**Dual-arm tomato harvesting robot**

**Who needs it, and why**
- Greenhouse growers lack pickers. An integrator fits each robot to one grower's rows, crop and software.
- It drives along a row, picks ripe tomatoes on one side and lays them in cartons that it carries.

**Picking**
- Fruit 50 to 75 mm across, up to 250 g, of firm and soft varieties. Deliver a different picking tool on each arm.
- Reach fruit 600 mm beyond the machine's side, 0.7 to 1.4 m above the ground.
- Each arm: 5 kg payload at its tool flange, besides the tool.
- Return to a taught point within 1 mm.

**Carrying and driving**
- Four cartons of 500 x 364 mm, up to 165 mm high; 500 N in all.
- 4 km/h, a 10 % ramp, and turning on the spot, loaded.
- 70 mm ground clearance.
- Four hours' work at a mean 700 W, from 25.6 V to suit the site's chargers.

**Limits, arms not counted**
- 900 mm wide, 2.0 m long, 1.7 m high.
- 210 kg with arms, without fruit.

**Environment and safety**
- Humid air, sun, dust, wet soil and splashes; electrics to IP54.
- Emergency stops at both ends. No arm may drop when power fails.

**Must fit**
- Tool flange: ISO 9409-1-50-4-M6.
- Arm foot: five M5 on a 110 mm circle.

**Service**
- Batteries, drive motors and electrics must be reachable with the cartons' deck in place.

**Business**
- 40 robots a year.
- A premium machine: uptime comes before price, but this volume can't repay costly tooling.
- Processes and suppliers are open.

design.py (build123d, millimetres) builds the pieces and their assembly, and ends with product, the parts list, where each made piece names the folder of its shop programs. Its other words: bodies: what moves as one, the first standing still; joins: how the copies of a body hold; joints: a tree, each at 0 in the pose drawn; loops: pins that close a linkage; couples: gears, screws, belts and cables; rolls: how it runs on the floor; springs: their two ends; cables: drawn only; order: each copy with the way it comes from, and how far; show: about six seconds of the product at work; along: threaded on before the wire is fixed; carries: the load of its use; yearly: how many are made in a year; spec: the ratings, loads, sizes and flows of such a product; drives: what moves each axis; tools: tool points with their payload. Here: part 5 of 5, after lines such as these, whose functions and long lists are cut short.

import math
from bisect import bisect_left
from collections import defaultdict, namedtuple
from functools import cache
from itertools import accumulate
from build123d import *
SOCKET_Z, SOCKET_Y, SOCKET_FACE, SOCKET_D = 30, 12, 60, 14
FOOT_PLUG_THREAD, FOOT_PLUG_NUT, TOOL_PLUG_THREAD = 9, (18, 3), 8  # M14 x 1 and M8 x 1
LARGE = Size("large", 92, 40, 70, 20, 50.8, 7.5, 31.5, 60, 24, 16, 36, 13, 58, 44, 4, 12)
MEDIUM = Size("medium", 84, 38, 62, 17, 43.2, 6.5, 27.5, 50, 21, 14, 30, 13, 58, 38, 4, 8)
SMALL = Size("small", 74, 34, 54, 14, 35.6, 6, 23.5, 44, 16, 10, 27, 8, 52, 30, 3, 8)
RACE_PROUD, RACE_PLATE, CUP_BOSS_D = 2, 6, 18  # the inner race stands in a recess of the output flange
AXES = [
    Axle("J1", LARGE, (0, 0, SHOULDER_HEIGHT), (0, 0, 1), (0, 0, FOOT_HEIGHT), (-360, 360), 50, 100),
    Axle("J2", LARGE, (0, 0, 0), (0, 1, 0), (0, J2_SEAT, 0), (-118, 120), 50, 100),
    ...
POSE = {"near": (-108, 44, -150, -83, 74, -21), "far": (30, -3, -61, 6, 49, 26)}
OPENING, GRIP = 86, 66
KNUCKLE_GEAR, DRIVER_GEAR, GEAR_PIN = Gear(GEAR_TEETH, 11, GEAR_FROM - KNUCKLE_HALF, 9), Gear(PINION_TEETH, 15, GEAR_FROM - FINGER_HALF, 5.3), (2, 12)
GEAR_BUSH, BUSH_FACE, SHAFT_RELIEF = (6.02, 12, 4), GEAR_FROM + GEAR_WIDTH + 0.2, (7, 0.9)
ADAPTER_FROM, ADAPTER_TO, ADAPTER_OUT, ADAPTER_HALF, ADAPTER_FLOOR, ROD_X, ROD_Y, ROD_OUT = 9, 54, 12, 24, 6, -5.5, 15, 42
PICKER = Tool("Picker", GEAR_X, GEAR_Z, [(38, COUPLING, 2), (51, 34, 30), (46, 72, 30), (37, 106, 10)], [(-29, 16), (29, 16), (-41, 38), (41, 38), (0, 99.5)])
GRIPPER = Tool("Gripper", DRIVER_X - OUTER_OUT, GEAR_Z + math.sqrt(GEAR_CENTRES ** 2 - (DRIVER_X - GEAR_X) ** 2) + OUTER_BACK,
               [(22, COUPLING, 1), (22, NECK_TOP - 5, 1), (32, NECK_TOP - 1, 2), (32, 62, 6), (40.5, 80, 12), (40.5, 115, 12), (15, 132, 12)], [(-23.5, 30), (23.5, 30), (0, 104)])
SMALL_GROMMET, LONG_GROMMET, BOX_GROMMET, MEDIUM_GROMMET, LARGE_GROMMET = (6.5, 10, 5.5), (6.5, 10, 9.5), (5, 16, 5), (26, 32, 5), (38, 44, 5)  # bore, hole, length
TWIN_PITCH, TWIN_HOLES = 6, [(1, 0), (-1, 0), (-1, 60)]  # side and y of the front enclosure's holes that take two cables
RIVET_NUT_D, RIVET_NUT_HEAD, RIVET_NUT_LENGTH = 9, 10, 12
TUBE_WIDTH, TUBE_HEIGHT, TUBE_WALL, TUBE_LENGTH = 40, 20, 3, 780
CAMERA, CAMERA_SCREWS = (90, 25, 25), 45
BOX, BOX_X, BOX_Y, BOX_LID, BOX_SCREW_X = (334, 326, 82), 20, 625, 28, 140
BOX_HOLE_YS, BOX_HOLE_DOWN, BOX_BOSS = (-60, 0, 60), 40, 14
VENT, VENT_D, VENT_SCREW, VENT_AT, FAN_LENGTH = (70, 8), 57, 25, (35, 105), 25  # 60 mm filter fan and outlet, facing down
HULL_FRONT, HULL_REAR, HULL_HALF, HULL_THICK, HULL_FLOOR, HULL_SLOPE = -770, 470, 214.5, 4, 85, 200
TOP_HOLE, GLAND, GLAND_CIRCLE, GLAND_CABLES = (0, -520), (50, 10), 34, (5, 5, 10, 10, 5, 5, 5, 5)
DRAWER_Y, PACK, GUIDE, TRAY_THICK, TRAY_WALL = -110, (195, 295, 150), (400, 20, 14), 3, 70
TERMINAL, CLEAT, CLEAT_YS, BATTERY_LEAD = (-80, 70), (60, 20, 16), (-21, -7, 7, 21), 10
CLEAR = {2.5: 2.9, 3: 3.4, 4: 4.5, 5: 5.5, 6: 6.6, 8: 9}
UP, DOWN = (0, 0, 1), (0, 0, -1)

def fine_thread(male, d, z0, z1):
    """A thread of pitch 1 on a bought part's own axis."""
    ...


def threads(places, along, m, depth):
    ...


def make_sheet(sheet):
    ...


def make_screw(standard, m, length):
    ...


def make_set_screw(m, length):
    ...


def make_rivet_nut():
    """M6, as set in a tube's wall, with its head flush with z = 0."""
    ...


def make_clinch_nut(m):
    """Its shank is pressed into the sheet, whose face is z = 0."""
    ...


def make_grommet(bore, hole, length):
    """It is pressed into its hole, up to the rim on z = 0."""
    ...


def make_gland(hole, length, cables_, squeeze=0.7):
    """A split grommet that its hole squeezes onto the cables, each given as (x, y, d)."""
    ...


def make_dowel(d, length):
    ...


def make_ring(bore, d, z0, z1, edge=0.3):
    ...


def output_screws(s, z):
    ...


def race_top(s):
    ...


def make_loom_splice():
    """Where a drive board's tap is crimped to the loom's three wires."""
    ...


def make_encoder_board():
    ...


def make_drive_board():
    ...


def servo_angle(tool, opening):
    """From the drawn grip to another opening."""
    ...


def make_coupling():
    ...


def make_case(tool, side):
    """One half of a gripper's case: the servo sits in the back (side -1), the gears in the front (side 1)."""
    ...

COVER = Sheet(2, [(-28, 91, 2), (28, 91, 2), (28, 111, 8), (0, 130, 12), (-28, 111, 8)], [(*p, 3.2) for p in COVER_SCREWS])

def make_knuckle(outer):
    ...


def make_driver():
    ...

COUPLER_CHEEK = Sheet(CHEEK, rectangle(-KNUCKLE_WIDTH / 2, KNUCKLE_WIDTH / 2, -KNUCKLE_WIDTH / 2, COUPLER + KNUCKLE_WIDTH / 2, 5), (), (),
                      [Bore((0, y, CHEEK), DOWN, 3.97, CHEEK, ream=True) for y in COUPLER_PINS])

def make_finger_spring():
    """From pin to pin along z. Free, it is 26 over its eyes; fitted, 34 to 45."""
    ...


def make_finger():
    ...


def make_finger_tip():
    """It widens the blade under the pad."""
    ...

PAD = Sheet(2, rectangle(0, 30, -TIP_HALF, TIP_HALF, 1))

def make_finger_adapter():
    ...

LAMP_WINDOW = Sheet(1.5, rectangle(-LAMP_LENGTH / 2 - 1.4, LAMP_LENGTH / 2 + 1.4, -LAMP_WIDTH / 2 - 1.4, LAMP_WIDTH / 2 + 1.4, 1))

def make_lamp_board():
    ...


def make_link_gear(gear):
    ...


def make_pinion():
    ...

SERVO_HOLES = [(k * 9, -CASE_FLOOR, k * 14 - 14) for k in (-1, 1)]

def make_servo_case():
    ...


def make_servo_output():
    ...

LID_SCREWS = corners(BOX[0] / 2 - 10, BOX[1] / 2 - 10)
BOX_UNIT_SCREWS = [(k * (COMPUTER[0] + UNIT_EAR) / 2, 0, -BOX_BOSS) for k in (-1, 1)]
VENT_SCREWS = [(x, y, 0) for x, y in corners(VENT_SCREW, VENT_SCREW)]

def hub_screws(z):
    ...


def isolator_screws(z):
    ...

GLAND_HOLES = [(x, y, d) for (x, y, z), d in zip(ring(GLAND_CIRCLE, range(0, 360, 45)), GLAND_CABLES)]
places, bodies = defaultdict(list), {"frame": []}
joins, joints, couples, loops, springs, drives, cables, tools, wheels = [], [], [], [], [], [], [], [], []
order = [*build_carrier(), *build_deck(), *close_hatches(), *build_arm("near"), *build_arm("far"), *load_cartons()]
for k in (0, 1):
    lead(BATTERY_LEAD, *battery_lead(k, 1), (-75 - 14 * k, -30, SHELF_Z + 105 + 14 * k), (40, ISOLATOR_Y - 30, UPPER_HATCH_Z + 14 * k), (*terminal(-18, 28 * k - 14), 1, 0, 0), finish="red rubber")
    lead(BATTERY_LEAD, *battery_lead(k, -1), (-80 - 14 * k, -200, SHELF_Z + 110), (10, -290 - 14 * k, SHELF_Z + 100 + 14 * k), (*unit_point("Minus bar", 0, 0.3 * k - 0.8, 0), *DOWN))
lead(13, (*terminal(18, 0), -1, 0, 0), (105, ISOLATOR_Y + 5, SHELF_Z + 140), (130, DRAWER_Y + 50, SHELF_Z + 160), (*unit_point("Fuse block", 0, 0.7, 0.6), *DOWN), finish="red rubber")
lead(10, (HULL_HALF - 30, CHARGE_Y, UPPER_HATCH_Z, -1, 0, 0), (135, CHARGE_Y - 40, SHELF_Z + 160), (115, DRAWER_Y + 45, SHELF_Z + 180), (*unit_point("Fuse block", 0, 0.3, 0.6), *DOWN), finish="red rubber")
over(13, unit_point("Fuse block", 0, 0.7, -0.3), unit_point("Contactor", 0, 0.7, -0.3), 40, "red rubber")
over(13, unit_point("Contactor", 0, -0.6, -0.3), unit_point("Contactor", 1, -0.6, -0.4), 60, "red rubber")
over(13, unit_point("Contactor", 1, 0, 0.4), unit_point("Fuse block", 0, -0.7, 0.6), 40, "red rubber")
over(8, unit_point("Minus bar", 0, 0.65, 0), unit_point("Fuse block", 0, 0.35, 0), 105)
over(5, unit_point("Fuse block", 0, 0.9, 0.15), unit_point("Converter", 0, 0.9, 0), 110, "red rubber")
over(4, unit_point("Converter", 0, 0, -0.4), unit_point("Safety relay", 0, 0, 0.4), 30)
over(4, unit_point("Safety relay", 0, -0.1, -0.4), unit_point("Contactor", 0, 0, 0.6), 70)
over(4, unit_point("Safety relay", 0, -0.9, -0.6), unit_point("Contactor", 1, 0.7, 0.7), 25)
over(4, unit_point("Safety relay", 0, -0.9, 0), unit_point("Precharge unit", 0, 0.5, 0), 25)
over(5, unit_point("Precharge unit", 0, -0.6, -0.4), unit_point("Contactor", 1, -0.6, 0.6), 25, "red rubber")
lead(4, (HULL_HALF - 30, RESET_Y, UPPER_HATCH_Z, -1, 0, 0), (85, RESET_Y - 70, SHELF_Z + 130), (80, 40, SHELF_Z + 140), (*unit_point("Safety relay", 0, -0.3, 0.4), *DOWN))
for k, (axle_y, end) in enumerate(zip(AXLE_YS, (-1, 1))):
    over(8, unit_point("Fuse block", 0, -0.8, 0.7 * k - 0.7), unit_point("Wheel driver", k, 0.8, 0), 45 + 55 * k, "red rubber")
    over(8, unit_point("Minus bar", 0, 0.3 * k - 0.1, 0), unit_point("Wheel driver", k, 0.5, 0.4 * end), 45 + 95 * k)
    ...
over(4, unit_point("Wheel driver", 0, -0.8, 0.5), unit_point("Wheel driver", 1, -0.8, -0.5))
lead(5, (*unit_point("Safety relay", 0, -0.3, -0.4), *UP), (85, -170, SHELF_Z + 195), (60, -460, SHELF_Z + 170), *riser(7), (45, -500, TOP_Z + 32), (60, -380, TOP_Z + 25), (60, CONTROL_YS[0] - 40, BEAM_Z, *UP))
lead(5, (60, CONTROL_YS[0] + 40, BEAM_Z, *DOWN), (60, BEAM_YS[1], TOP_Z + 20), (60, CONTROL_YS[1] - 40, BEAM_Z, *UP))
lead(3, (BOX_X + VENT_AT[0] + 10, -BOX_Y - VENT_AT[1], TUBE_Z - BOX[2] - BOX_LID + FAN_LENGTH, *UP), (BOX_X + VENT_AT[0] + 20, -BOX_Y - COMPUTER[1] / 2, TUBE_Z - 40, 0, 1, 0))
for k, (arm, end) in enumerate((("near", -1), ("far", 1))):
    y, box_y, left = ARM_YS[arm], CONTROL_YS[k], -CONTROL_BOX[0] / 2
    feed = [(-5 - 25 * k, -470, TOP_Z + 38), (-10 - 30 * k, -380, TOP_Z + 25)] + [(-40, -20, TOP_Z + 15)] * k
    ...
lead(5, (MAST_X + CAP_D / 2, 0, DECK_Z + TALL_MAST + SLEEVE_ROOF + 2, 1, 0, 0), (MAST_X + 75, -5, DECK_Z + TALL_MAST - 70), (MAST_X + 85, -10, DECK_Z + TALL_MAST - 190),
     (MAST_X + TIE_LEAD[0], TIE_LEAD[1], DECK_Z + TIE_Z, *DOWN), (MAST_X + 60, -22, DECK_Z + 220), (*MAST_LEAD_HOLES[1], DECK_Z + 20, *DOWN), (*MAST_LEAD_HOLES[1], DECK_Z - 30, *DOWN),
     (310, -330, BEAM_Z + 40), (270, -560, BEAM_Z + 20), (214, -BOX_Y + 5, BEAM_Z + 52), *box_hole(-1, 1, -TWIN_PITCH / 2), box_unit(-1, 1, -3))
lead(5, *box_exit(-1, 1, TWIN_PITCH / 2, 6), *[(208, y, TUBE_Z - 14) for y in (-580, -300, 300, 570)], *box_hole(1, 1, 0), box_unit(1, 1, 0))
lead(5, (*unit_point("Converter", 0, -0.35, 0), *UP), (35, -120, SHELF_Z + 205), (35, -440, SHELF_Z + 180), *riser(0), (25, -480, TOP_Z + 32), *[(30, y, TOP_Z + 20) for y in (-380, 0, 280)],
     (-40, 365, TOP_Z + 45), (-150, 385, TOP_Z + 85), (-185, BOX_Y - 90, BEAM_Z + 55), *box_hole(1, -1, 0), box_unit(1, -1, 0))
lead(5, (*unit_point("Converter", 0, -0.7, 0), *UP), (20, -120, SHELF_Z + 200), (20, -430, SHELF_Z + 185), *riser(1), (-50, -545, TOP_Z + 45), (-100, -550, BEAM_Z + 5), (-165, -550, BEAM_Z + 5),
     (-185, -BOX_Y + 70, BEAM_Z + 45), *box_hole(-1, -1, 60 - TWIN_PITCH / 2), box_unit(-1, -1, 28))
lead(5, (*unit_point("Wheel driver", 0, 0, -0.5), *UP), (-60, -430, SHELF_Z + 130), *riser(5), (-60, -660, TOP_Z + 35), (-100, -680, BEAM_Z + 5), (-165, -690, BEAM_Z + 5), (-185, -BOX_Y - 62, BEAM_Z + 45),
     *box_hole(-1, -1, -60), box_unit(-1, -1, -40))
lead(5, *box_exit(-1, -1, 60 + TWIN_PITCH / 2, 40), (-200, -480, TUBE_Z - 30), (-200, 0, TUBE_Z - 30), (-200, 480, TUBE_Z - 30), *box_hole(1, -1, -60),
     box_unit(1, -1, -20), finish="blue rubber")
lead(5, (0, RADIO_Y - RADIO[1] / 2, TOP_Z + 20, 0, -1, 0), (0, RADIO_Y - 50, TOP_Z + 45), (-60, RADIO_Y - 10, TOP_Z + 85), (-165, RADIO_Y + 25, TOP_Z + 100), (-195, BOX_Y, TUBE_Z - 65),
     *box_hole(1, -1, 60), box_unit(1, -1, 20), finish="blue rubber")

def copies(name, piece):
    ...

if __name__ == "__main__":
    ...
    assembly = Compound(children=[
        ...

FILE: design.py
        *copies("Encoder board", make_encoder_board()),  # Encoder board
        *copies("Drive board", make_drive_board()),  # Drive board
        *copies("Loom splice", make_loom_splice()),  # Loom splice
        *copies("Tool coupling", make_coupling()),  # Tool coupling
        *copies("Picker back", make_case(PICKER, -1)),  # Picker back
        *copies("Picker front", make_case(PICKER, 1)),  # Picker front
        *copies("Gripper back", make_case(GRIPPER, -1)),  # Gripper back
        *copies("Gripper front", make_case(GRIPPER, 1)),  # Gripper front
        *copies("Inner knuckle", make_knuckle(False)),  # Inner knuckle
        *copies("Outer knuckle", make_knuckle(True)),  # Outer knuckle
        *copies("Finger", make_finger()),  # Finger
        *copies("Driver", make_driver()),  # Driver
        *copies("Coupler cheek", make_sheet(COUPLER_CHEEK)),  # Coupler cheek
        *copies("Finger spring", make_finger_spring()),  # Finger spring
        *copies("Finger tip", make_finger_tip()),  # Finger tip
        *copies("Gripper cover", make_sheet(COVER)),  # Gripper cover
        *copies("Knuckle gear", make_link_gear(KNUCKLE_GEAR)),  # Knuckle gear
        *copies("Driver gear", make_link_gear(DRIVER_GEAR)),  # Driver gear
        *copies("Gear pin", make_dowel(*GEAR_PIN)),  # Gear pin
        *copies("Gear bush", make_ring(GEAR_BUSH[0], GEAR_BUSH[1] + 0.05, 0, GEAR_BUSH[2], 0.1)),  # Gear bush
        *copies("Pinion", make_pinion()),  # Pinion
        *copies("Gripper servo", make_servo_case()),  # Gripper servo
        *copies("Gripper servo output", make_servo_output()),  # Gripper servo output
        *copies("Finger adapter", make_finger_adapter()),  # Finger adapter
        *copies("Lamp board", make_lamp_board()),  # Lamp board
        *copies("Lamp window", make_sheet(LAMP_WINDOW)),  # Lamp window
        *copies("Finger pad", make_sheet(PAD)),  # Finger pad
        *copies("Rod sleeve", make_ring(3.5, 7, 0, ROD_OUT)),  # Rod sleeve
        *copies("Finger rod", make_dowel(4, 60)),  # Finger rod
        *copies("Finger pin", make_dowel(4, 20)),  # Finger pin
        *copies("Knuckle shaft", make_dowel(6, 45)),  # Knuckle shaft
        *copies("Knuckle pivot", make_dowel(5, 40)),  # Knuckle pivot
        *copies("Tool dowel", make_dowel(6, 12)),  # Tool dowel
        *copies("Clocking pin", make_dowel(3, 8)),  # Clocking pin
        *copies("Gear screw", make_screw("ISO4762", 3, 20)),  # Gear screw
        *copies("Output screw M4", make_screw("ISO4762", 4, 10)),  # Output screw M4
        *copies("Output screw M3", make_screw("ISO4762", 3, 10)),  # Output screw M3
        *copies("Wrist screw", make_screw("ISO4762", 3, 14)),  # Wrist screw
        *copies("Band screw", make_screw("ISO4762", 3, 12)),  # Band screw
        *copies("Large board screw", make_screw("ISO4762", 2.5, 30)),  # Large board screw
        *copies("Small board screw", make_screw("ISO4762", 2.5, 25)),  # Small board screw
        *copies("Carrier screw", make_set_screw(2, 5)),  # Carrier screw
        *copies("Foot screw", make_screw("ISO4762", 5, 16)),  # Foot screw
        *copies("Block screw", make_screw("ISO4762", 3, 16)),  # Block screw
        *copies("Coupling screw", make_screw("ISO10642", 6, 12)),  # Coupling screw
        *copies("Case screw", make_screw("ISO4762", 4, 12)),  # Case screw
        *copies("Post screw", make_screw("TAPPING", 2.9, 32)),  # Post screw
        *copies("Cover screw", make_screw("TAPPING", 2.9, 6.5)),  # Cover screw
        *copies("Servo screw", make_screw("ISO7380", 3, 8)),  # Servo screw
        *copies("Adapter screw", make_screw("ISO4762", 3, 12)),  # Adapter screw
        *copies("Camera screw", make_screw("ISO7380", 3, 8)),  # Camera screw
        *copies("Guard screw", make_screw("TAPPING", 2.9, 13)),  # Guard screw
        *copies("Hull screw, locking patch", make_screw("ISO7380", 5, 12)),  # Hull screw, locking patch
        *copies("Hatch screw, locking patch", make_screw("ISO7380", 5, 16)),  # Hatch screw, locking patch
        *copies("Lip screw", make_screw("ISO7380", 5, 8)),  # Lip screw
        *copies("Fan screw", make_screw("ISO7380", 4, 8)),  # Fan screw
        *copies("Terminal bolt", make_screw("ISO4762", 8, 12)),  # Terminal bolt
        *copies("Guide screw", make_screw("ISO7380", 5, 16)),  # Guide screw
        *copies("Tray screw, locking patch", make_screw("ISO7380", 4, 8)),  # Tray screw, locking patch
        *copies("Unit screw, locking patch", make_screw("ISO4762", 4, 10)),  # Unit screw, locking patch
        *copies("Box screw", make_screw("ISO4762", 4, 12)),  # Box screw
        *copies("Hub screw", make_screw("ISO4762", 6, 20)),  # Hub screw
        *copies("Wheel bolt, locking patch", make_screw("ISO4762", 8, 12)),  # Wheel bolt, locking patch
        *copies("Rail screw, locking patch", make_screw("ISO7380", 6, 12)),  # Rail screw, locking patch
        *copies("Deck screw, locking patch", make_screw("ISO7380", 6, 16)),  # Deck screw, locking patch
        *copies("Beam screw, locking patch", make_screw("ISO4762", 6, 10)),  # Beam screw, locking patch
        *copies("Long plate screw", make_screw("ISO4762", 6, 40)),  # Long plate screw
        *copies("Short plate screw", make_screw("ISO4762", 6, 25)),  # Short plate screw
        *copies("Stop screw", make_screw("ISO4762", 5, 20)),  # Stop screw
        *copies("Lid screw", make_screw("ISO4762", 4, 20)),  # Lid screw
        *copies("Rivet nut", make_rivet_nut()),  # Rivet nut
        *copies("Clinch nut M4", make_clinch_nut(4)),  # Clinch nut M4
        *copies("Clinch nut M5", make_clinch_nut(5)),  # Clinch nut M5
        *copies("Tube spacer", make_ring(CLEAR[6], 11, 0, TUBE_HEIGHT - TUBE_WALL)),  # Tube spacer
        *copies("Small grommet", make_grommet(*SMALL_GROMMET)),  # Small grommet
        *copies("Long grommet", make_grommet(*LONG_GROMMET)),  # Long grommet
        *copies("Box grommet", make_gland(*BOX_GROMMET[1:], [(0, 0, BOX_GROMMET[0])])),  # Box grommet
        *copies("Twin grommet", make_gland(*BOX_GROMMET[1:], [(0, k * TWIN_PITCH / 2, BOX_GROMMET[0]) for k in (-1, 1)], 0.55)),  # Twin grommet
        *copies("Top grommet", make_gland(*GLAND, GLAND_HOLES, 1.4)),  # Top grommet
        *copies("Medium grommet", make_grommet(*MEDIUM_GROMMET)),  # Medium grommet
        *copies("Large grommet", make_grommet(*LARGE_GROMMET)),  # Large grommet
    ])


def made(folder, material, finish):
    return {"folder": folder, "material": material, "finish": finish}


def bought(name, finish, material, grams, tapped_holes=None, **more):
    return {"bought": name, "finish": finish, "material": material, "grams": grams, **({"threads": tapped_holes} if tapped_holes else {}), **more}


def move(seconds, **arms):
    values = {f"{arm} {axle.name}": angle - start for arm in POSE if arm in arms for axle, angle, start in zip(AXES, arms[arm], POSE[arm])}
    return {"move": {**values, **arms.get("also", {})}, "seconds": seconds}


ALLOY, SHEET_ALLOY, CAST_ALLOY = "aluminium 6061-T6", "aluminium 5052-H32", "aluminium A356"
REDUCERS = {s: f"strain wave reducer size {s.gear_size}, 100:1, high-torque long cup, {lasting} N m mean and {peak} N m repeated peak, with crossed roller output bearing"
            for s, lasting, peak in ((LARGE, 64, 107), (MEDIUM, 51, 70), (SMALL, 14, 36))}
GRIP_OPEN, GRIP_SHUT = (servo_angle(PICKER, v) for v in (OPENING, 40))

product = {
    "name": "Dual-arm tomato harvesting robot",
    "yearly": 40,
    "pieces": {
        "Belly": made("belly", SHEET_ALLOY, "#1c1c1e paint"),
        "Left wall": made("left_wall", SHEET_ALLOY, "#1c1c1e paint"),
        "Right wall": made("right_wall", SHEET_ALLOY, "#1c1c1e paint"),
        "Shelf": made("shelf", SHEET_ALLOY, "#1c1c1e paint"),
        "Rib": made("rib", SHEET_ALLOY, "#1c1c1e paint"),
        "Short rib": made("short_rib", SHEET_ALLOY, "#1c1c1e paint"),
        "Sill": made("sill", SHEET_ALLOY, "#1c1c1e paint"),
        "Front top plate": made("front_top_plate", SHEET_ALLOY, "#151517 paint"),
        "Top plate": made("top_plate", SHEET_ALLOY, "#151517 paint"),
        "Rear top plate": made("rear_top_plate", SHEET_ALLOY, "#151517 paint"),
        "Top gasket": made("top_gasket", "foam", "black rubber"),
        "Hatch gasket": made("hatch_gasket", "foam", "black rubber"),
        "Gasket spacer": bought("spacer 10 x 5.3 x 2", "aluminium", "aluminium", 0.3),
        "Drawer guide": made("drawer_guide", "acetal (POM)", "white plastic"),
        "Battery tray": made("battery_tray", SHEET_ALLOY, "#1c1c1e paint"),
        "Drawer front": made("drawer_front", SHEET_ALLOY, "#1c1c1e paint"),
        "Drawer stop": made("drawer_stop", SHEET_ALLOY, "aluminium"),
        "Hatch plate": made("hatch_plate", SHEET_ALLOY, "#1c1c1e paint"),
        "Battery strap": made("battery_strap", SHEET_ALLOY, "aluminium"),
        "Foam pad": bought("self-adhesive EPDM foam pad 40 x 30 x 6", "black rubber", "foam", 1),
        "Isolator": bought("battery isolator switch 48 V 300 A, panel mount, with detents", "black plastic", "PA6", 230, threads(isolator_screws(-HULL_THICK), DOWN, 5, 10)),
        "Isolator knob": bought("battery isolator switch 48 V 300 A, panel mount, with detents", "red plastic", "PA6", 20),
        "Charge socket": bought("keyed charge socket 30 A with cap, M22 x 1", "black plastic", "PA6", 35, fine_thread(True, 22, 0, -30)),
        "Reset button": bought("push button, 22 mm, one NO contact 24 V, IP65", "blue plastic", "PA6", 25, fine_thread(True, 22, 0, -30)),
        "Terminal fuse": bought("battery terminal fuse 125 A 58 V in its holder, for an M8 terminal", "red plastic", "PA6", 45),
        "Cable cleat": bought("two-part cable cleat for four cables of 10", "black plastic", "PA6", 15),
        "Battery": bought("LiFePO4 battery 25.6 V 60 Ah, 120 A, with protection board and thermistor", "#2a4f8f plastic", "ABS", 16000, threads([(*TERMINAL, PACK[2])], DOWN, 8, 12)),
        "Wheel driver": bought("dual brushless motor driver 24 V, 2 x 20 A rated and 2 x 40 A peak, CAN, with brake outputs and two stop inputs", "black paint", "aluminium", 700),
        "Contactor": bought("DC contactor 250 A with mirror contact, coil 12 V", "black plastic", "PA6", 400),
        "Fuse block": bought("fuse block with main fuse 200 A, six branch fuses and a minus rail 100 A", "black plastic", "PA6", 250),
        "Safety relay": bought("two-channel safety relay 12 V with monitored reset, feedback loop, and instant and delayed outputs", "yellow plastic", "PA6", 250),
        "Converter": bought("DC-DC converter 24 V to 12 V 120 W", "aluminium", "aluminium", 400),
        "Precharge unit": bought("precharge relay with timer and resistor 10 ohm, coil 12 V", "black plastic", "PA6", 110),
        "Minus bar": bought("covered busbar 250 A with eight studs", "black plastic", "PA6", 180),
        "Front nose": made("front_nose", "ASA", "#14702a plastic"),
        "Rear nose": made("rear_nose", "ASA", "#14702a plastic"),
        "Front guard": made("front_guard", "PA12", "#1d2026 plastic"),
        "Rear guard": made("rear_guard", "PA12", "#1d2026 plastic"),
        "Depth camera": bought("stereo depth camera 90 x 25 x 25, USB 5 V 3 W", "aluminium", "aluminium", 68, threads([(k * CAMERA_SCREWS / 2, 0, 0) for k in (-1, 1)], UP, 3, 6)),
        "Camera window": bought("stereo depth camera 90 x 25 x 25, USB 5 V 3 W", "#0b0b0d plastic", "glass", 4),
        "Stop button": bought("emergency stop button, 22 mm, two NC contacts 24 V", "yellow plastic", "PA6", 40, fine_thread(True, 22, 0, -45)),
        "Stop button mushroom": bought("emergency stop button, 22 mm, two NC contacts 24 V", "red plastic", "PA6", 12),
        "Ring nut": bought("ring nut M22 x 1", "black plastic", "PA6", 3, fine_thread(False, 22, 0, 5)),
        "Radio": bought("outdoor radio link 12 V 3 W, fed through its Ethernet cable, with two aerials", "light grey plastic", "ASA", 180),
        "Wheel hub": made("wheel_hub", ALLOY, "aluminium"),
        "Axle": made("axle", "steel C45", "zinc steel"),
        "Wheel bearing outer ring": {"bought": "BEARING 6005"},
        "Wheel bearing inner ring": {"bought": "BEARING 6005"},
        "Circlip": bought("circlip DIN 471 25 x 1.2", "blackened steel", "spring steel", 2, flexible=True),
        "Wheel gear motor": bought("brushless planetary gear motor 24 V 400 W, 32:1, 40 N m, with Hall encoder and 2 N m brake", "black paint", "aluminium", 4300, threads(hub_screws(-HULL_THICK), DOWN, 6, 14)),
        "Wheel gear motor output": bought("brushless planetary gear motor 24 V 400 W, 32:1, 40 N m, with Hall encoder and 2 N m brake", "steel", "steel", 200),
        "Rim": bought("pneumatic wheel 300 x 100, block tread, four bolts on 70", "dark grey paint", "steel", 1400),
        "Tyre": bought("pneumatic wheel 300 x 100, block tread, four bolts on 70", "#232326 rubber", "rubber", 1900),
        "Lower rail": made("lower_rail", "aluminium 6063-T6", "aluminium"),
        "Upper rail": made("upper_rail", "aluminium 6063-T6", "aluminium"),
        "Short mast": made("short_mast", "aluminium 6063-T6", "aluminium"),
        "Tall mast": made("tall_mast", "aluminium 6063-T6", "aluminium"),
        "Cross beam": made("cross_beam", "aluminium 6063-T6", "#a3161c paint"),
        "Cross tube": made("cross_tube", "aluminium 6063-T6", "aluminium"),
        "Slot nut": bought("slot nut M6 for slot 8", "zinc steel", "steel", 10, threads([(0, 0, -0.8)], DOWN, 6, 7.4)),
        "Gusset": bought("die-cast corner bracket 58 x 58 for 30 series profile", "aluminium", "aluminium", 60),
        "Front deck": made("front_deck", SHEET_ALLOY, "aluminium"),
        "Rear deck": made("rear_deck", SHEET_ALLOY, "aluminium"),
        "Arm plate": made("arm_plate", ALLOY, "aluminium"),
        "Side stop": made("side_stop", "ASA", "#18181b plastic"),
        "End stop": made("end_stop", "ASA", "#18181b plastic"),
        "Camera head": made("camera_head", "PA12", "#18181b plastic"),
        "Antenna head": made("antenna_head", "PA12", "#18181b plastic"),
        "Antenna": bought("GNSS receiver with antenna, USB-C 5 V, adhesive base", "#26262a plastic", "ASA", 70),
        "Cable tie": bought("cable tie 200 x 5", "white plastic", "PA6", 1, flexible=True),
        "Enclosure": bought("polycarbonate enclosure 334 x 326 x 110 with clear lid", "#aeb2b4 plastic", "PC", 1100, threads([(x, y, -BOX[2]) for x, y in LID_SCREWS], UP, 4, 16) + threads(BOX_UNIT_SCREWS, UP, 4, BOX_BOSS - 3)),
        "Enclosure lid": bought("clear lid for enclosure 334 x 326", "clear", "PC", 500),
        "Vented lid": bought("clear lid for enclosure 334 x 326, with two cut-outs for 60 mm fans", "clear", "PC", 480),
        "Filter fan": bought("filter fan 60 mm, 12 V 2 W, 20 m3/h, IP54", "black plastic", "ABS", 60, threads(VENT_SCREWS, DOWN, 4, VENT[1] - 1)),
        "Outlet filter": bought("outlet filter 60 mm, IP54", "black plastic", "ABS", 22, threads(VENT_SCREWS, DOWN, 4, VENT[1] - 1)),
        "Computer": bought("fanless vision computer 12 V 40 W, with inertial unit and CAN", "dark grey paint", "aluminium", 1300),
        "Network switch": bought("Ethernet switch and USB hub 12 V 6 W", "dark grey paint", "steel", 400),
        "Arm control box": bought("DC arm control box 24 V 500 W with stop inputs", "dark grey paint", "aluminium", 2200),
        "Carton": bought("corrugated tomato tray 500 x 364 x 140", "#ffd60a paint", "card", 420, prop=True),
        "Tall carton": bought("corrugated tomato tray 500 x 364 x 165", "#ffd60a paint", "card", 500, prop=True),
        "Tomato": bought("tomato", "#f2603a plastic", "fruit", 220, prop=True),
        "Green tomato": bought("half-ripe tomato", "#b9cc5a plastic", "fruit", 220, prop=True),
        "Picked tomato": bought("ripe tomato", "#e81c10 plastic", "fruit", 100, prop=True),
        "Foot": made("foot", CAST_ALLOY, "#f1f1f3 paint"),
        "Socket block": made("socket_block", "PA12", "#a9adb2 plastic"),
        "Foot plug": bought("keyed circular connector 24 V 25 A, socket and plug", "nickel", "brass", 30, fine_thread(True, SOCKET_D, 0, -FOOT_PLUG_THREAD)),
        "Foot plug nut": bought("slotted ring nut M14 x 1", "nickel", "brass", 2, fine_thread(False, SOCKET_D, 0, FOOT_PLUG_NUT[1])),
        "Tool plug": bought("keyed circular connector M8, 12 pins, socket and plug", "black plastic", "brass", 6, fine_thread(True, 8, 0, -TOOL_PLUG_THREAD)),
        "Shoulder": made("shoulder", CAST_ALLOY, "#f1f1f3 paint"),
        "Upper arm": made("upper_arm", CAST_ALLOY, "#f1f1f3 paint"),
        "Elbow": made("elbow", CAST_ALLOY, "#f1f1f3 paint"),
        "Forearm": made("forearm", CAST_ALLOY, "#f1f1f3 paint"),
        "Wrist": made("wrist", CAST_ALLOY, "#f1f1f3 paint"),
        "Wrist cap": made("wrist_cap", "acetal (POM)", "#f1f1f3 plastic"),
        "Cap ring": {"bought": "ORING 35x1.5"},
        "Narrow band": made("narrow_band", ALLOY, "aluminium"),
        "Tool head": made("tool_head", ALLOY, "aluminium"),
        "Large motor housing": made("large_motor_housing", ALLOY, "aluminium"),
        "Large gear shield": made("large_gear_shield", ALLOY, "aluminium"),
        "Large rotor shaft": made("large_rotor_shaft", "stainless steel 303", "stainless steel"),
        "Large cable tube": made("large_cable_tube", "stainless steel 304", "stainless steel"),
        "Large output flange": made("large_output_flange", "aluminium 7075-T6", "aluminium"),
        "Large band half": made("large_band_half", ALLOY, "aluminium"),
        "Large stator": bought("frameless brushless motor 60 x 16, 24 V 200 W, 0.7 N m", "copper", "steel", 210),
        "Large rotor": bought("frameless brushless motor 60 x 16, 24 V 200 W, 0.7 N m", "blackened steel", "steel", 75),
        "Large circular spline": bought(REDUCERS[LARGE], "steel", "steel", 190),
        "Large flexspline": bought(REDUCERS[LARGE], "steel", "steel", 50),
        "Large wave generator": bought(REDUCERS[LARGE], "steel", "steel", 85),
        "Large outer race": bought(REDUCERS[LARGE], "steel", "steel", 160),
        "Large inner race": bought(REDUCERS[LARGE], "steel", "steel", 155, threads(output_screws(LARGE, race_top(LARGE)), DOWN, LARGE.screw, RACE_PLATE)),
        "Medium motor housing": made("medium_motor_housing", ALLOY, "aluminium"),
        "Medium gear shield": made("medium_gear_shield", ALLOY, "aluminium"),
        "Medium rotor shaft": made("medium_rotor_shaft", "stainless steel 303", "stainless steel"),
        "Medium cable tube": made("medium_cable_tube", "stainless steel 304", "stainless steel"),
        "Medium output flange": made("medium_output_flange", "aluminium 7075-T6", "aluminium"),
        "Medium band half": made("medium_band_half", ALLOY, "aluminium"),
        "Medium stator": bought("frameless brushless motor 50 x 14, 24 V 140 W, 0.45 N m", "copper", "steel", 125),
        "Medium rotor": bought("frameless brushless motor 50 x 14, 24 V 140 W, 0.45 N m", "blackened steel", "steel", 45),
        "Medium circular spline": bought(REDUCERS[MEDIUM], "steel", "steel", 155),
        "Medium flexspline": bought(REDUCERS[MEDIUM], "steel", "steel", 35),
        "Medium wave generator": bought(REDUCERS[MEDIUM], "steel", "steel", 50),
        "Medium outer race": bought(REDUCERS[MEDIUM], "steel", "steel", 120),
        "Medium inner race": bought(REDUCERS[MEDIUM], "steel", "steel", 110, threads(output_screws(MEDIUM, race_top(MEDIUM)), DOWN, MEDIUM.screw, RACE_PLATE)),

        "Small motor housing": made("small_motor_housing", ALLOY, "aluminium"),
        "Small gear shield": made("small_gear_shield", ALLOY, "aluminium"),
        "Small rotor shaft": made("small_rotor_shaft", "stainless steel 303", "stainless steel"),
        "Small cable tube": made("small_cable_tube", "stainless steel 304", "stainless steel"),
        "Small output flange": made("small_output_flange", "aluminium 7075-T6", "aluminium"),
        "Small band half": made("small_band_half", ALLOY, "aluminium"),
        "Small stator": bought("frameless brushless motor 44 x 10, 24 V 80 W, 0.24 N m", "copper", "steel", 70),
        "Small rotor": bought("frameless brushless motor 44 x 10, 24 V 80 W, 0.24 N m", "blackened steel", "steel", 25),
        "Small circular spline": bought(REDUCERS[SMALL], "steel", "steel", 120),
        "Small flexspline": bought(REDUCERS[SMALL], "steel", "steel", 22),
        "Small wave generator": bought(REDUCERS[SMALL], "steel", "steel", 30),
        "Small outer race": bought(REDUCERS[SMALL], "steel", "steel", 80),
        "Small inner race": bought(REDUCERS[SMALL], "steel", "steel", 70, threads(output_screws(SMALL, race_top(SMALL)), DOWN, SMALL.screw, RACE_PLATE)),
        "Large brake": bought("spring-applied brake 24 V 5 W, 1.2 N m", "zinc steel", "steel", 170),
        "Large brake disc": bought("spring-applied brake 24 V 5 W, 1.2 N m", "dark grey plastic", "steel", 12),
        "Small brake": bought("spring-applied brake 24 V 5 W, 0.4 N m", "zinc steel", "steel", 85),
        "Small brake disc": bought("spring-applied brake 24 V 5 W, 0.4 N m", "dark grey plastic", "steel", 12),
        "Motor bearing outer ring": {"bought": "BEARING 6802"},
        "Motor bearing inner ring": {"bought": "BEARING 6802"},
        "Wave washer": bought("wave washer for a bearing of 24, 23.7 x 20.5 x 0.25, four waves, free height 1, 29 N at 0.5", "blackened steel", "spring steel", 0.2),
        "Shaft seal": bought("radial lip seal 15 x 21 x 3, NBR", "black rubber", "rubber NBR", 1),
        "Tube bush": bought("PTFE-lined plain bush 9 x 11 x 6", "brass", "bronze", 1.5),
        "Brake hub": bought("square hub 18 for a spring-applied brake, bore 14", "steel", "steel", 5),
        "Motor ring carrier": made("motor_ring_carrier", ALLOY, "aluminium"),
        "Output ring carrier": made("output_ring_carrier", ALLOY, "aluminium"),
        "Encoder ring": bought("magnetic nonius encoder ring 29 x 15 x 1.5, 32 and 31 pole pairs, on a steel back", "dark grey plastic", "ferrite", 4),
        "Short pillar": bought("spacer 5 x 2.7 x 4", "brass", "brass", 0.5),
        "Pillar": bought("spacer 5 x 2.7 x 7", "brass", "brass", 0.8),
        "Encoder board": made("encoder_board", "FR4", "green plastic"),
        "Drive board": made("drive_board", "FR4", "green plastic"),
        "Loom splice": bought("parallel crimp splices for 2.5 mm2, under a shrink sleeve", "black plastic", "copper", 0.8),
        "Tool coupling": made("tool_coupling", ALLOY, "#151517 anodised"),
        "Picker back": made("picker_back", "PA12", "#f1f1f3 plastic"),
        "Picker front": made("picker_front", "PA12", "#f1f1f3 plastic"),
        "Gripper back": made("gripper_back", "PA12", "#1a1b20 plastic"),
        "Gripper front": made("gripper_front", "PA12", "#1a1b20 plastic"),
        "Inner knuckle": made("inner_knuckle", ALLOY, "#151517 anodised"),
        "Outer knuckle": made("outer_knuckle", ALLOY, "#151517 anodised"),
        "Finger": made("finger", ALLOY, "#151517 anodised"),
        "Driver": made("driver", ALLOY, "#151517 anodised"),
        "Coupler cheek": made("coupler_cheek", ALLOY, "#151517 anodised"),
        "Finger spring": bought("extension spring, stainless, wire 0.6, outside 6, free length 26, 0.28 N/mm, with two eyes", "blackened steel", "stainless spring steel 301", 1),
        "Finger tip": made("finger_tip", "PA12", "#6c7078 plastic"),
        "Gripper cover": made("gripper_cover", SHEET_ALLOY, "#33363f anodised"),
        "Knuckle gear": made("knuckle_gear", "case-hardening steel 16MnCr5", "blackened steel"),
        "Driver gear": made("driver_gear", "case-hardening steel 16MnCr5", "blackened steel"),
        "Gear pin": {"bought": "ISO2338 2x12"},
        "Gear bush": bought("sintered bronze bush 6 x 12 x 4, oil filled", "brass", "sintered bronze", 2.4),
        "Pinion": made("pinion", "case-hardening steel 16MnCr5", "blackened steel"),
        "Gripper servo": bought("geared brushless servo 24 V 15 W, 3.5 N m, with encoder and RS-485", "black plastic", "aluminium", 85, threads(SERVO_HOLES, (0, 1, 0), 3, 7)),
        "Gripper servo output": bought("geared brushless servo 24 V 15 W, 3.5 N m, with encoder and RS-485", "steel", "steel", 7),
        "Finger adapter": made("finger_adapter", "PA12", "#ebe6dc plastic"),
        "Lamp board": made("lamp_board", "FR4", "white plastic"),
        "Lamp window": made("lamp_window", "acrylic", "clear"),
        "Finger pad": made("finger_pad", "rubber NBR", "#55585e rubber"),
        "Rod sleeve": bought("food-grade silicone tube 3.5 x 7", "#2a2624 rubber", "silicone", 1),
        "Finger rod": {"bought": "ISO2338 4x60"},
        "Finger pin": {"bought": "ISO2338 4x20"},
        "Knuckle shaft": {"bought": "ISO2338 6x45"},
        "Knuckle pivot": {"bought": "ISO2338 5x40"},
        "Tool dowel": {"bought": "ISO2338 6x12"},
        "Clocking pin": {"bought": "ISO2338 3x8"},
        "Gear screw": {"bought": "ISO4762 M3x20"},
        "Output screw M4": {"bought": "ISO4762 M4x10"},
        "Output screw M3": {"bought": "ISO4762 M3x10"},
        "Wrist screw": {"bought": "ISO4762 M3x14"},
        "Band screw": {"bought": "ISO4762 M3x12"},
        "Large board screw": {"bought": "ISO4762 M2.5x30"},
        "Small board screw": {"bought": "ISO4762 M2.5x25"},
        "Carrier screw": {"bought": "ISO4026 M2x5"},
        "Foot screw": {"bought": "ISO4762 M5x16"},
        "Block screw": {"bought": "ISO4762 M3x16"},
        "Coupling screw": {"bought": "ISO10642 M6x12"},
        "Case screw": {"bought": "ISO4762 M4x12"},
        "Post screw": {"bought": "TAPPING 2.9x32"},
        "Cover screw": {"bought": "TAPPING 2.9x6.5"},
        "Servo screw": {"bought": "ISO7380 M3x8"},
        "Adapter screw": {"bought": "ISO4762 M3x12"},
        "Camera screw": {"bought": "ISO7380 M3x8"},
        "Guard screw": {"bought": "TAPPING 2.9x13"},
        "Hull screw, locking patch": {"bought": "ISO7380 M5x12"},
        "Hatch screw, locking patch": {"bought": "ISO7380 M5x16"},
        "Lip screw": {"bought": "ISO7380 M5x8"},
        "Fan screw": {"bought": "ISO7380 M4x8"},
        "Terminal bolt": {"bought": "ISO4762 M8x12"},
        "Guide screw": {"bought": "ISO7380 M5x16"},
        "Tray screw, locking patch": {"bought": "ISO7380 M4x8"},
        "Unit screw, locking patch": {"bought": "ISO4762 M4x10"},
        "Box screw": {"bought": "ISO4762 M4x12"},
        "Hub screw": {"bought": "ISO4762 M6x20"},
        "Wheel bolt, locking patch": {"bought": "ISO4762 M8x12"},
        "Rail screw, locking patch": {"bought": "ISO7380 M6x12"},
        "Deck screw, locking patch": {"bought": "ISO7380 M6x16"},
        "Beam screw, locking patch": {"bought": "ISO4762 M6x10"},
        "Long plate screw": {"bought": "ISO4762 M6x40"},
        "Short plate screw": {"bought": "ISO4762 M6x25"},
        "Stop screw": {"bought": "ISO4762 M5x20"},
        "Lid screw": {"bought": "ISO4762 M4x20"},
        "Rivet nut": bought("blind rivet nut M6, small countersunk head", "zinc steel", "steel", 3, threads([(0, 0, 0)], DOWN, 6, RIVET_NUT_LENGTH), set=True),
        "Clinch nut M4": {"bought": "CLINCH M4"},
        "Clinch nut M5": {"bought": "CLINCH M5"},
        "Tube spacer": bought("spacer 11 x 6.6 x 17", "aluminium", "aluminium", 3),
        "Small grommet": bought("push-in grommet for a hole of 10, 5.5 long, EPDM", "black rubber", "rubber EPDM", 0.4),
        "Long grommet": bought("push-in grommet for a hole of 10, 9.5 long, EPDM", "black rubber", "rubber EPDM", 0.5),
        "Box grommet": bought("split sealing grommet for a hole of 16 and a cable of 5, EPDM", "black rubber", "rubber EPDM", 1.5),
        "Twin grommet": bought("split sealing grommet for a hole of 16 and two cables of 5, EPDM", "black rubber", "rubber EPDM", 1.3),
        "Top grommet": bought("split sealing grommet for a hole of 50 and eight cables, EPDM", "black rubber", "rubber EPDM", 23),
        "Medium grommet": bought("push-in grommet for a hole of 32, EPDM", "black rubber", "rubber EPDM", 2),
        "Large grommet": bought("push-in grommet for a hole of 44, EPDM", "black rubber", "rubber EPDM", 3),
    },
    "bodies": bodies,
    "joins": joins,
    "joints": joints,
    "couples": couples,
    "loops": loops,
    "springs": springs,
    "drives": drives,
    "tools": tools,
    "cables": cables,
    "order": order,
    "rolls": {"along": [0, -1, 0], "wheels": wheels},
    "show": [
        move(1.2, near=(-135, 35, -125, -85, 55, 0), far=(10, 5, -62, 0, 57, 10), also={"near grip": GRIP_OPEN}),
        move(0.5, also={"near grip": GRIP_SHUT}),
        move(0.6, near=(-135, 35, -125, -85, 55, 90)),
        move(1.2, near=(-100, -25, -55, -20, 60, 90), far=(60, -20, -60, 30, 50, 25)),
        move(1.2, near=(-15, -12, -52, 0, 64, 0), far=(140, 20, -110, 80, 50, 0)),
        move(0.5, also={"near grip": GRIP_OPEN}),
        move(1.6, near=POSE["near"], far=POSE["far"], also={"near grip": 0, "roll": 400}),
    ],
    "carries": [{"on": ["Front deck-1", "Rear deck-1"], "newtons": 500}],
    "spec": {"grams": 175000, "volts": 25.6, "watts": 700, "run_hours": 4, "use": "vehicle, outdoor", "mates": [["Tool head-1", "PCD 50"], ["Foot-1", "PCD 110"]]},
}
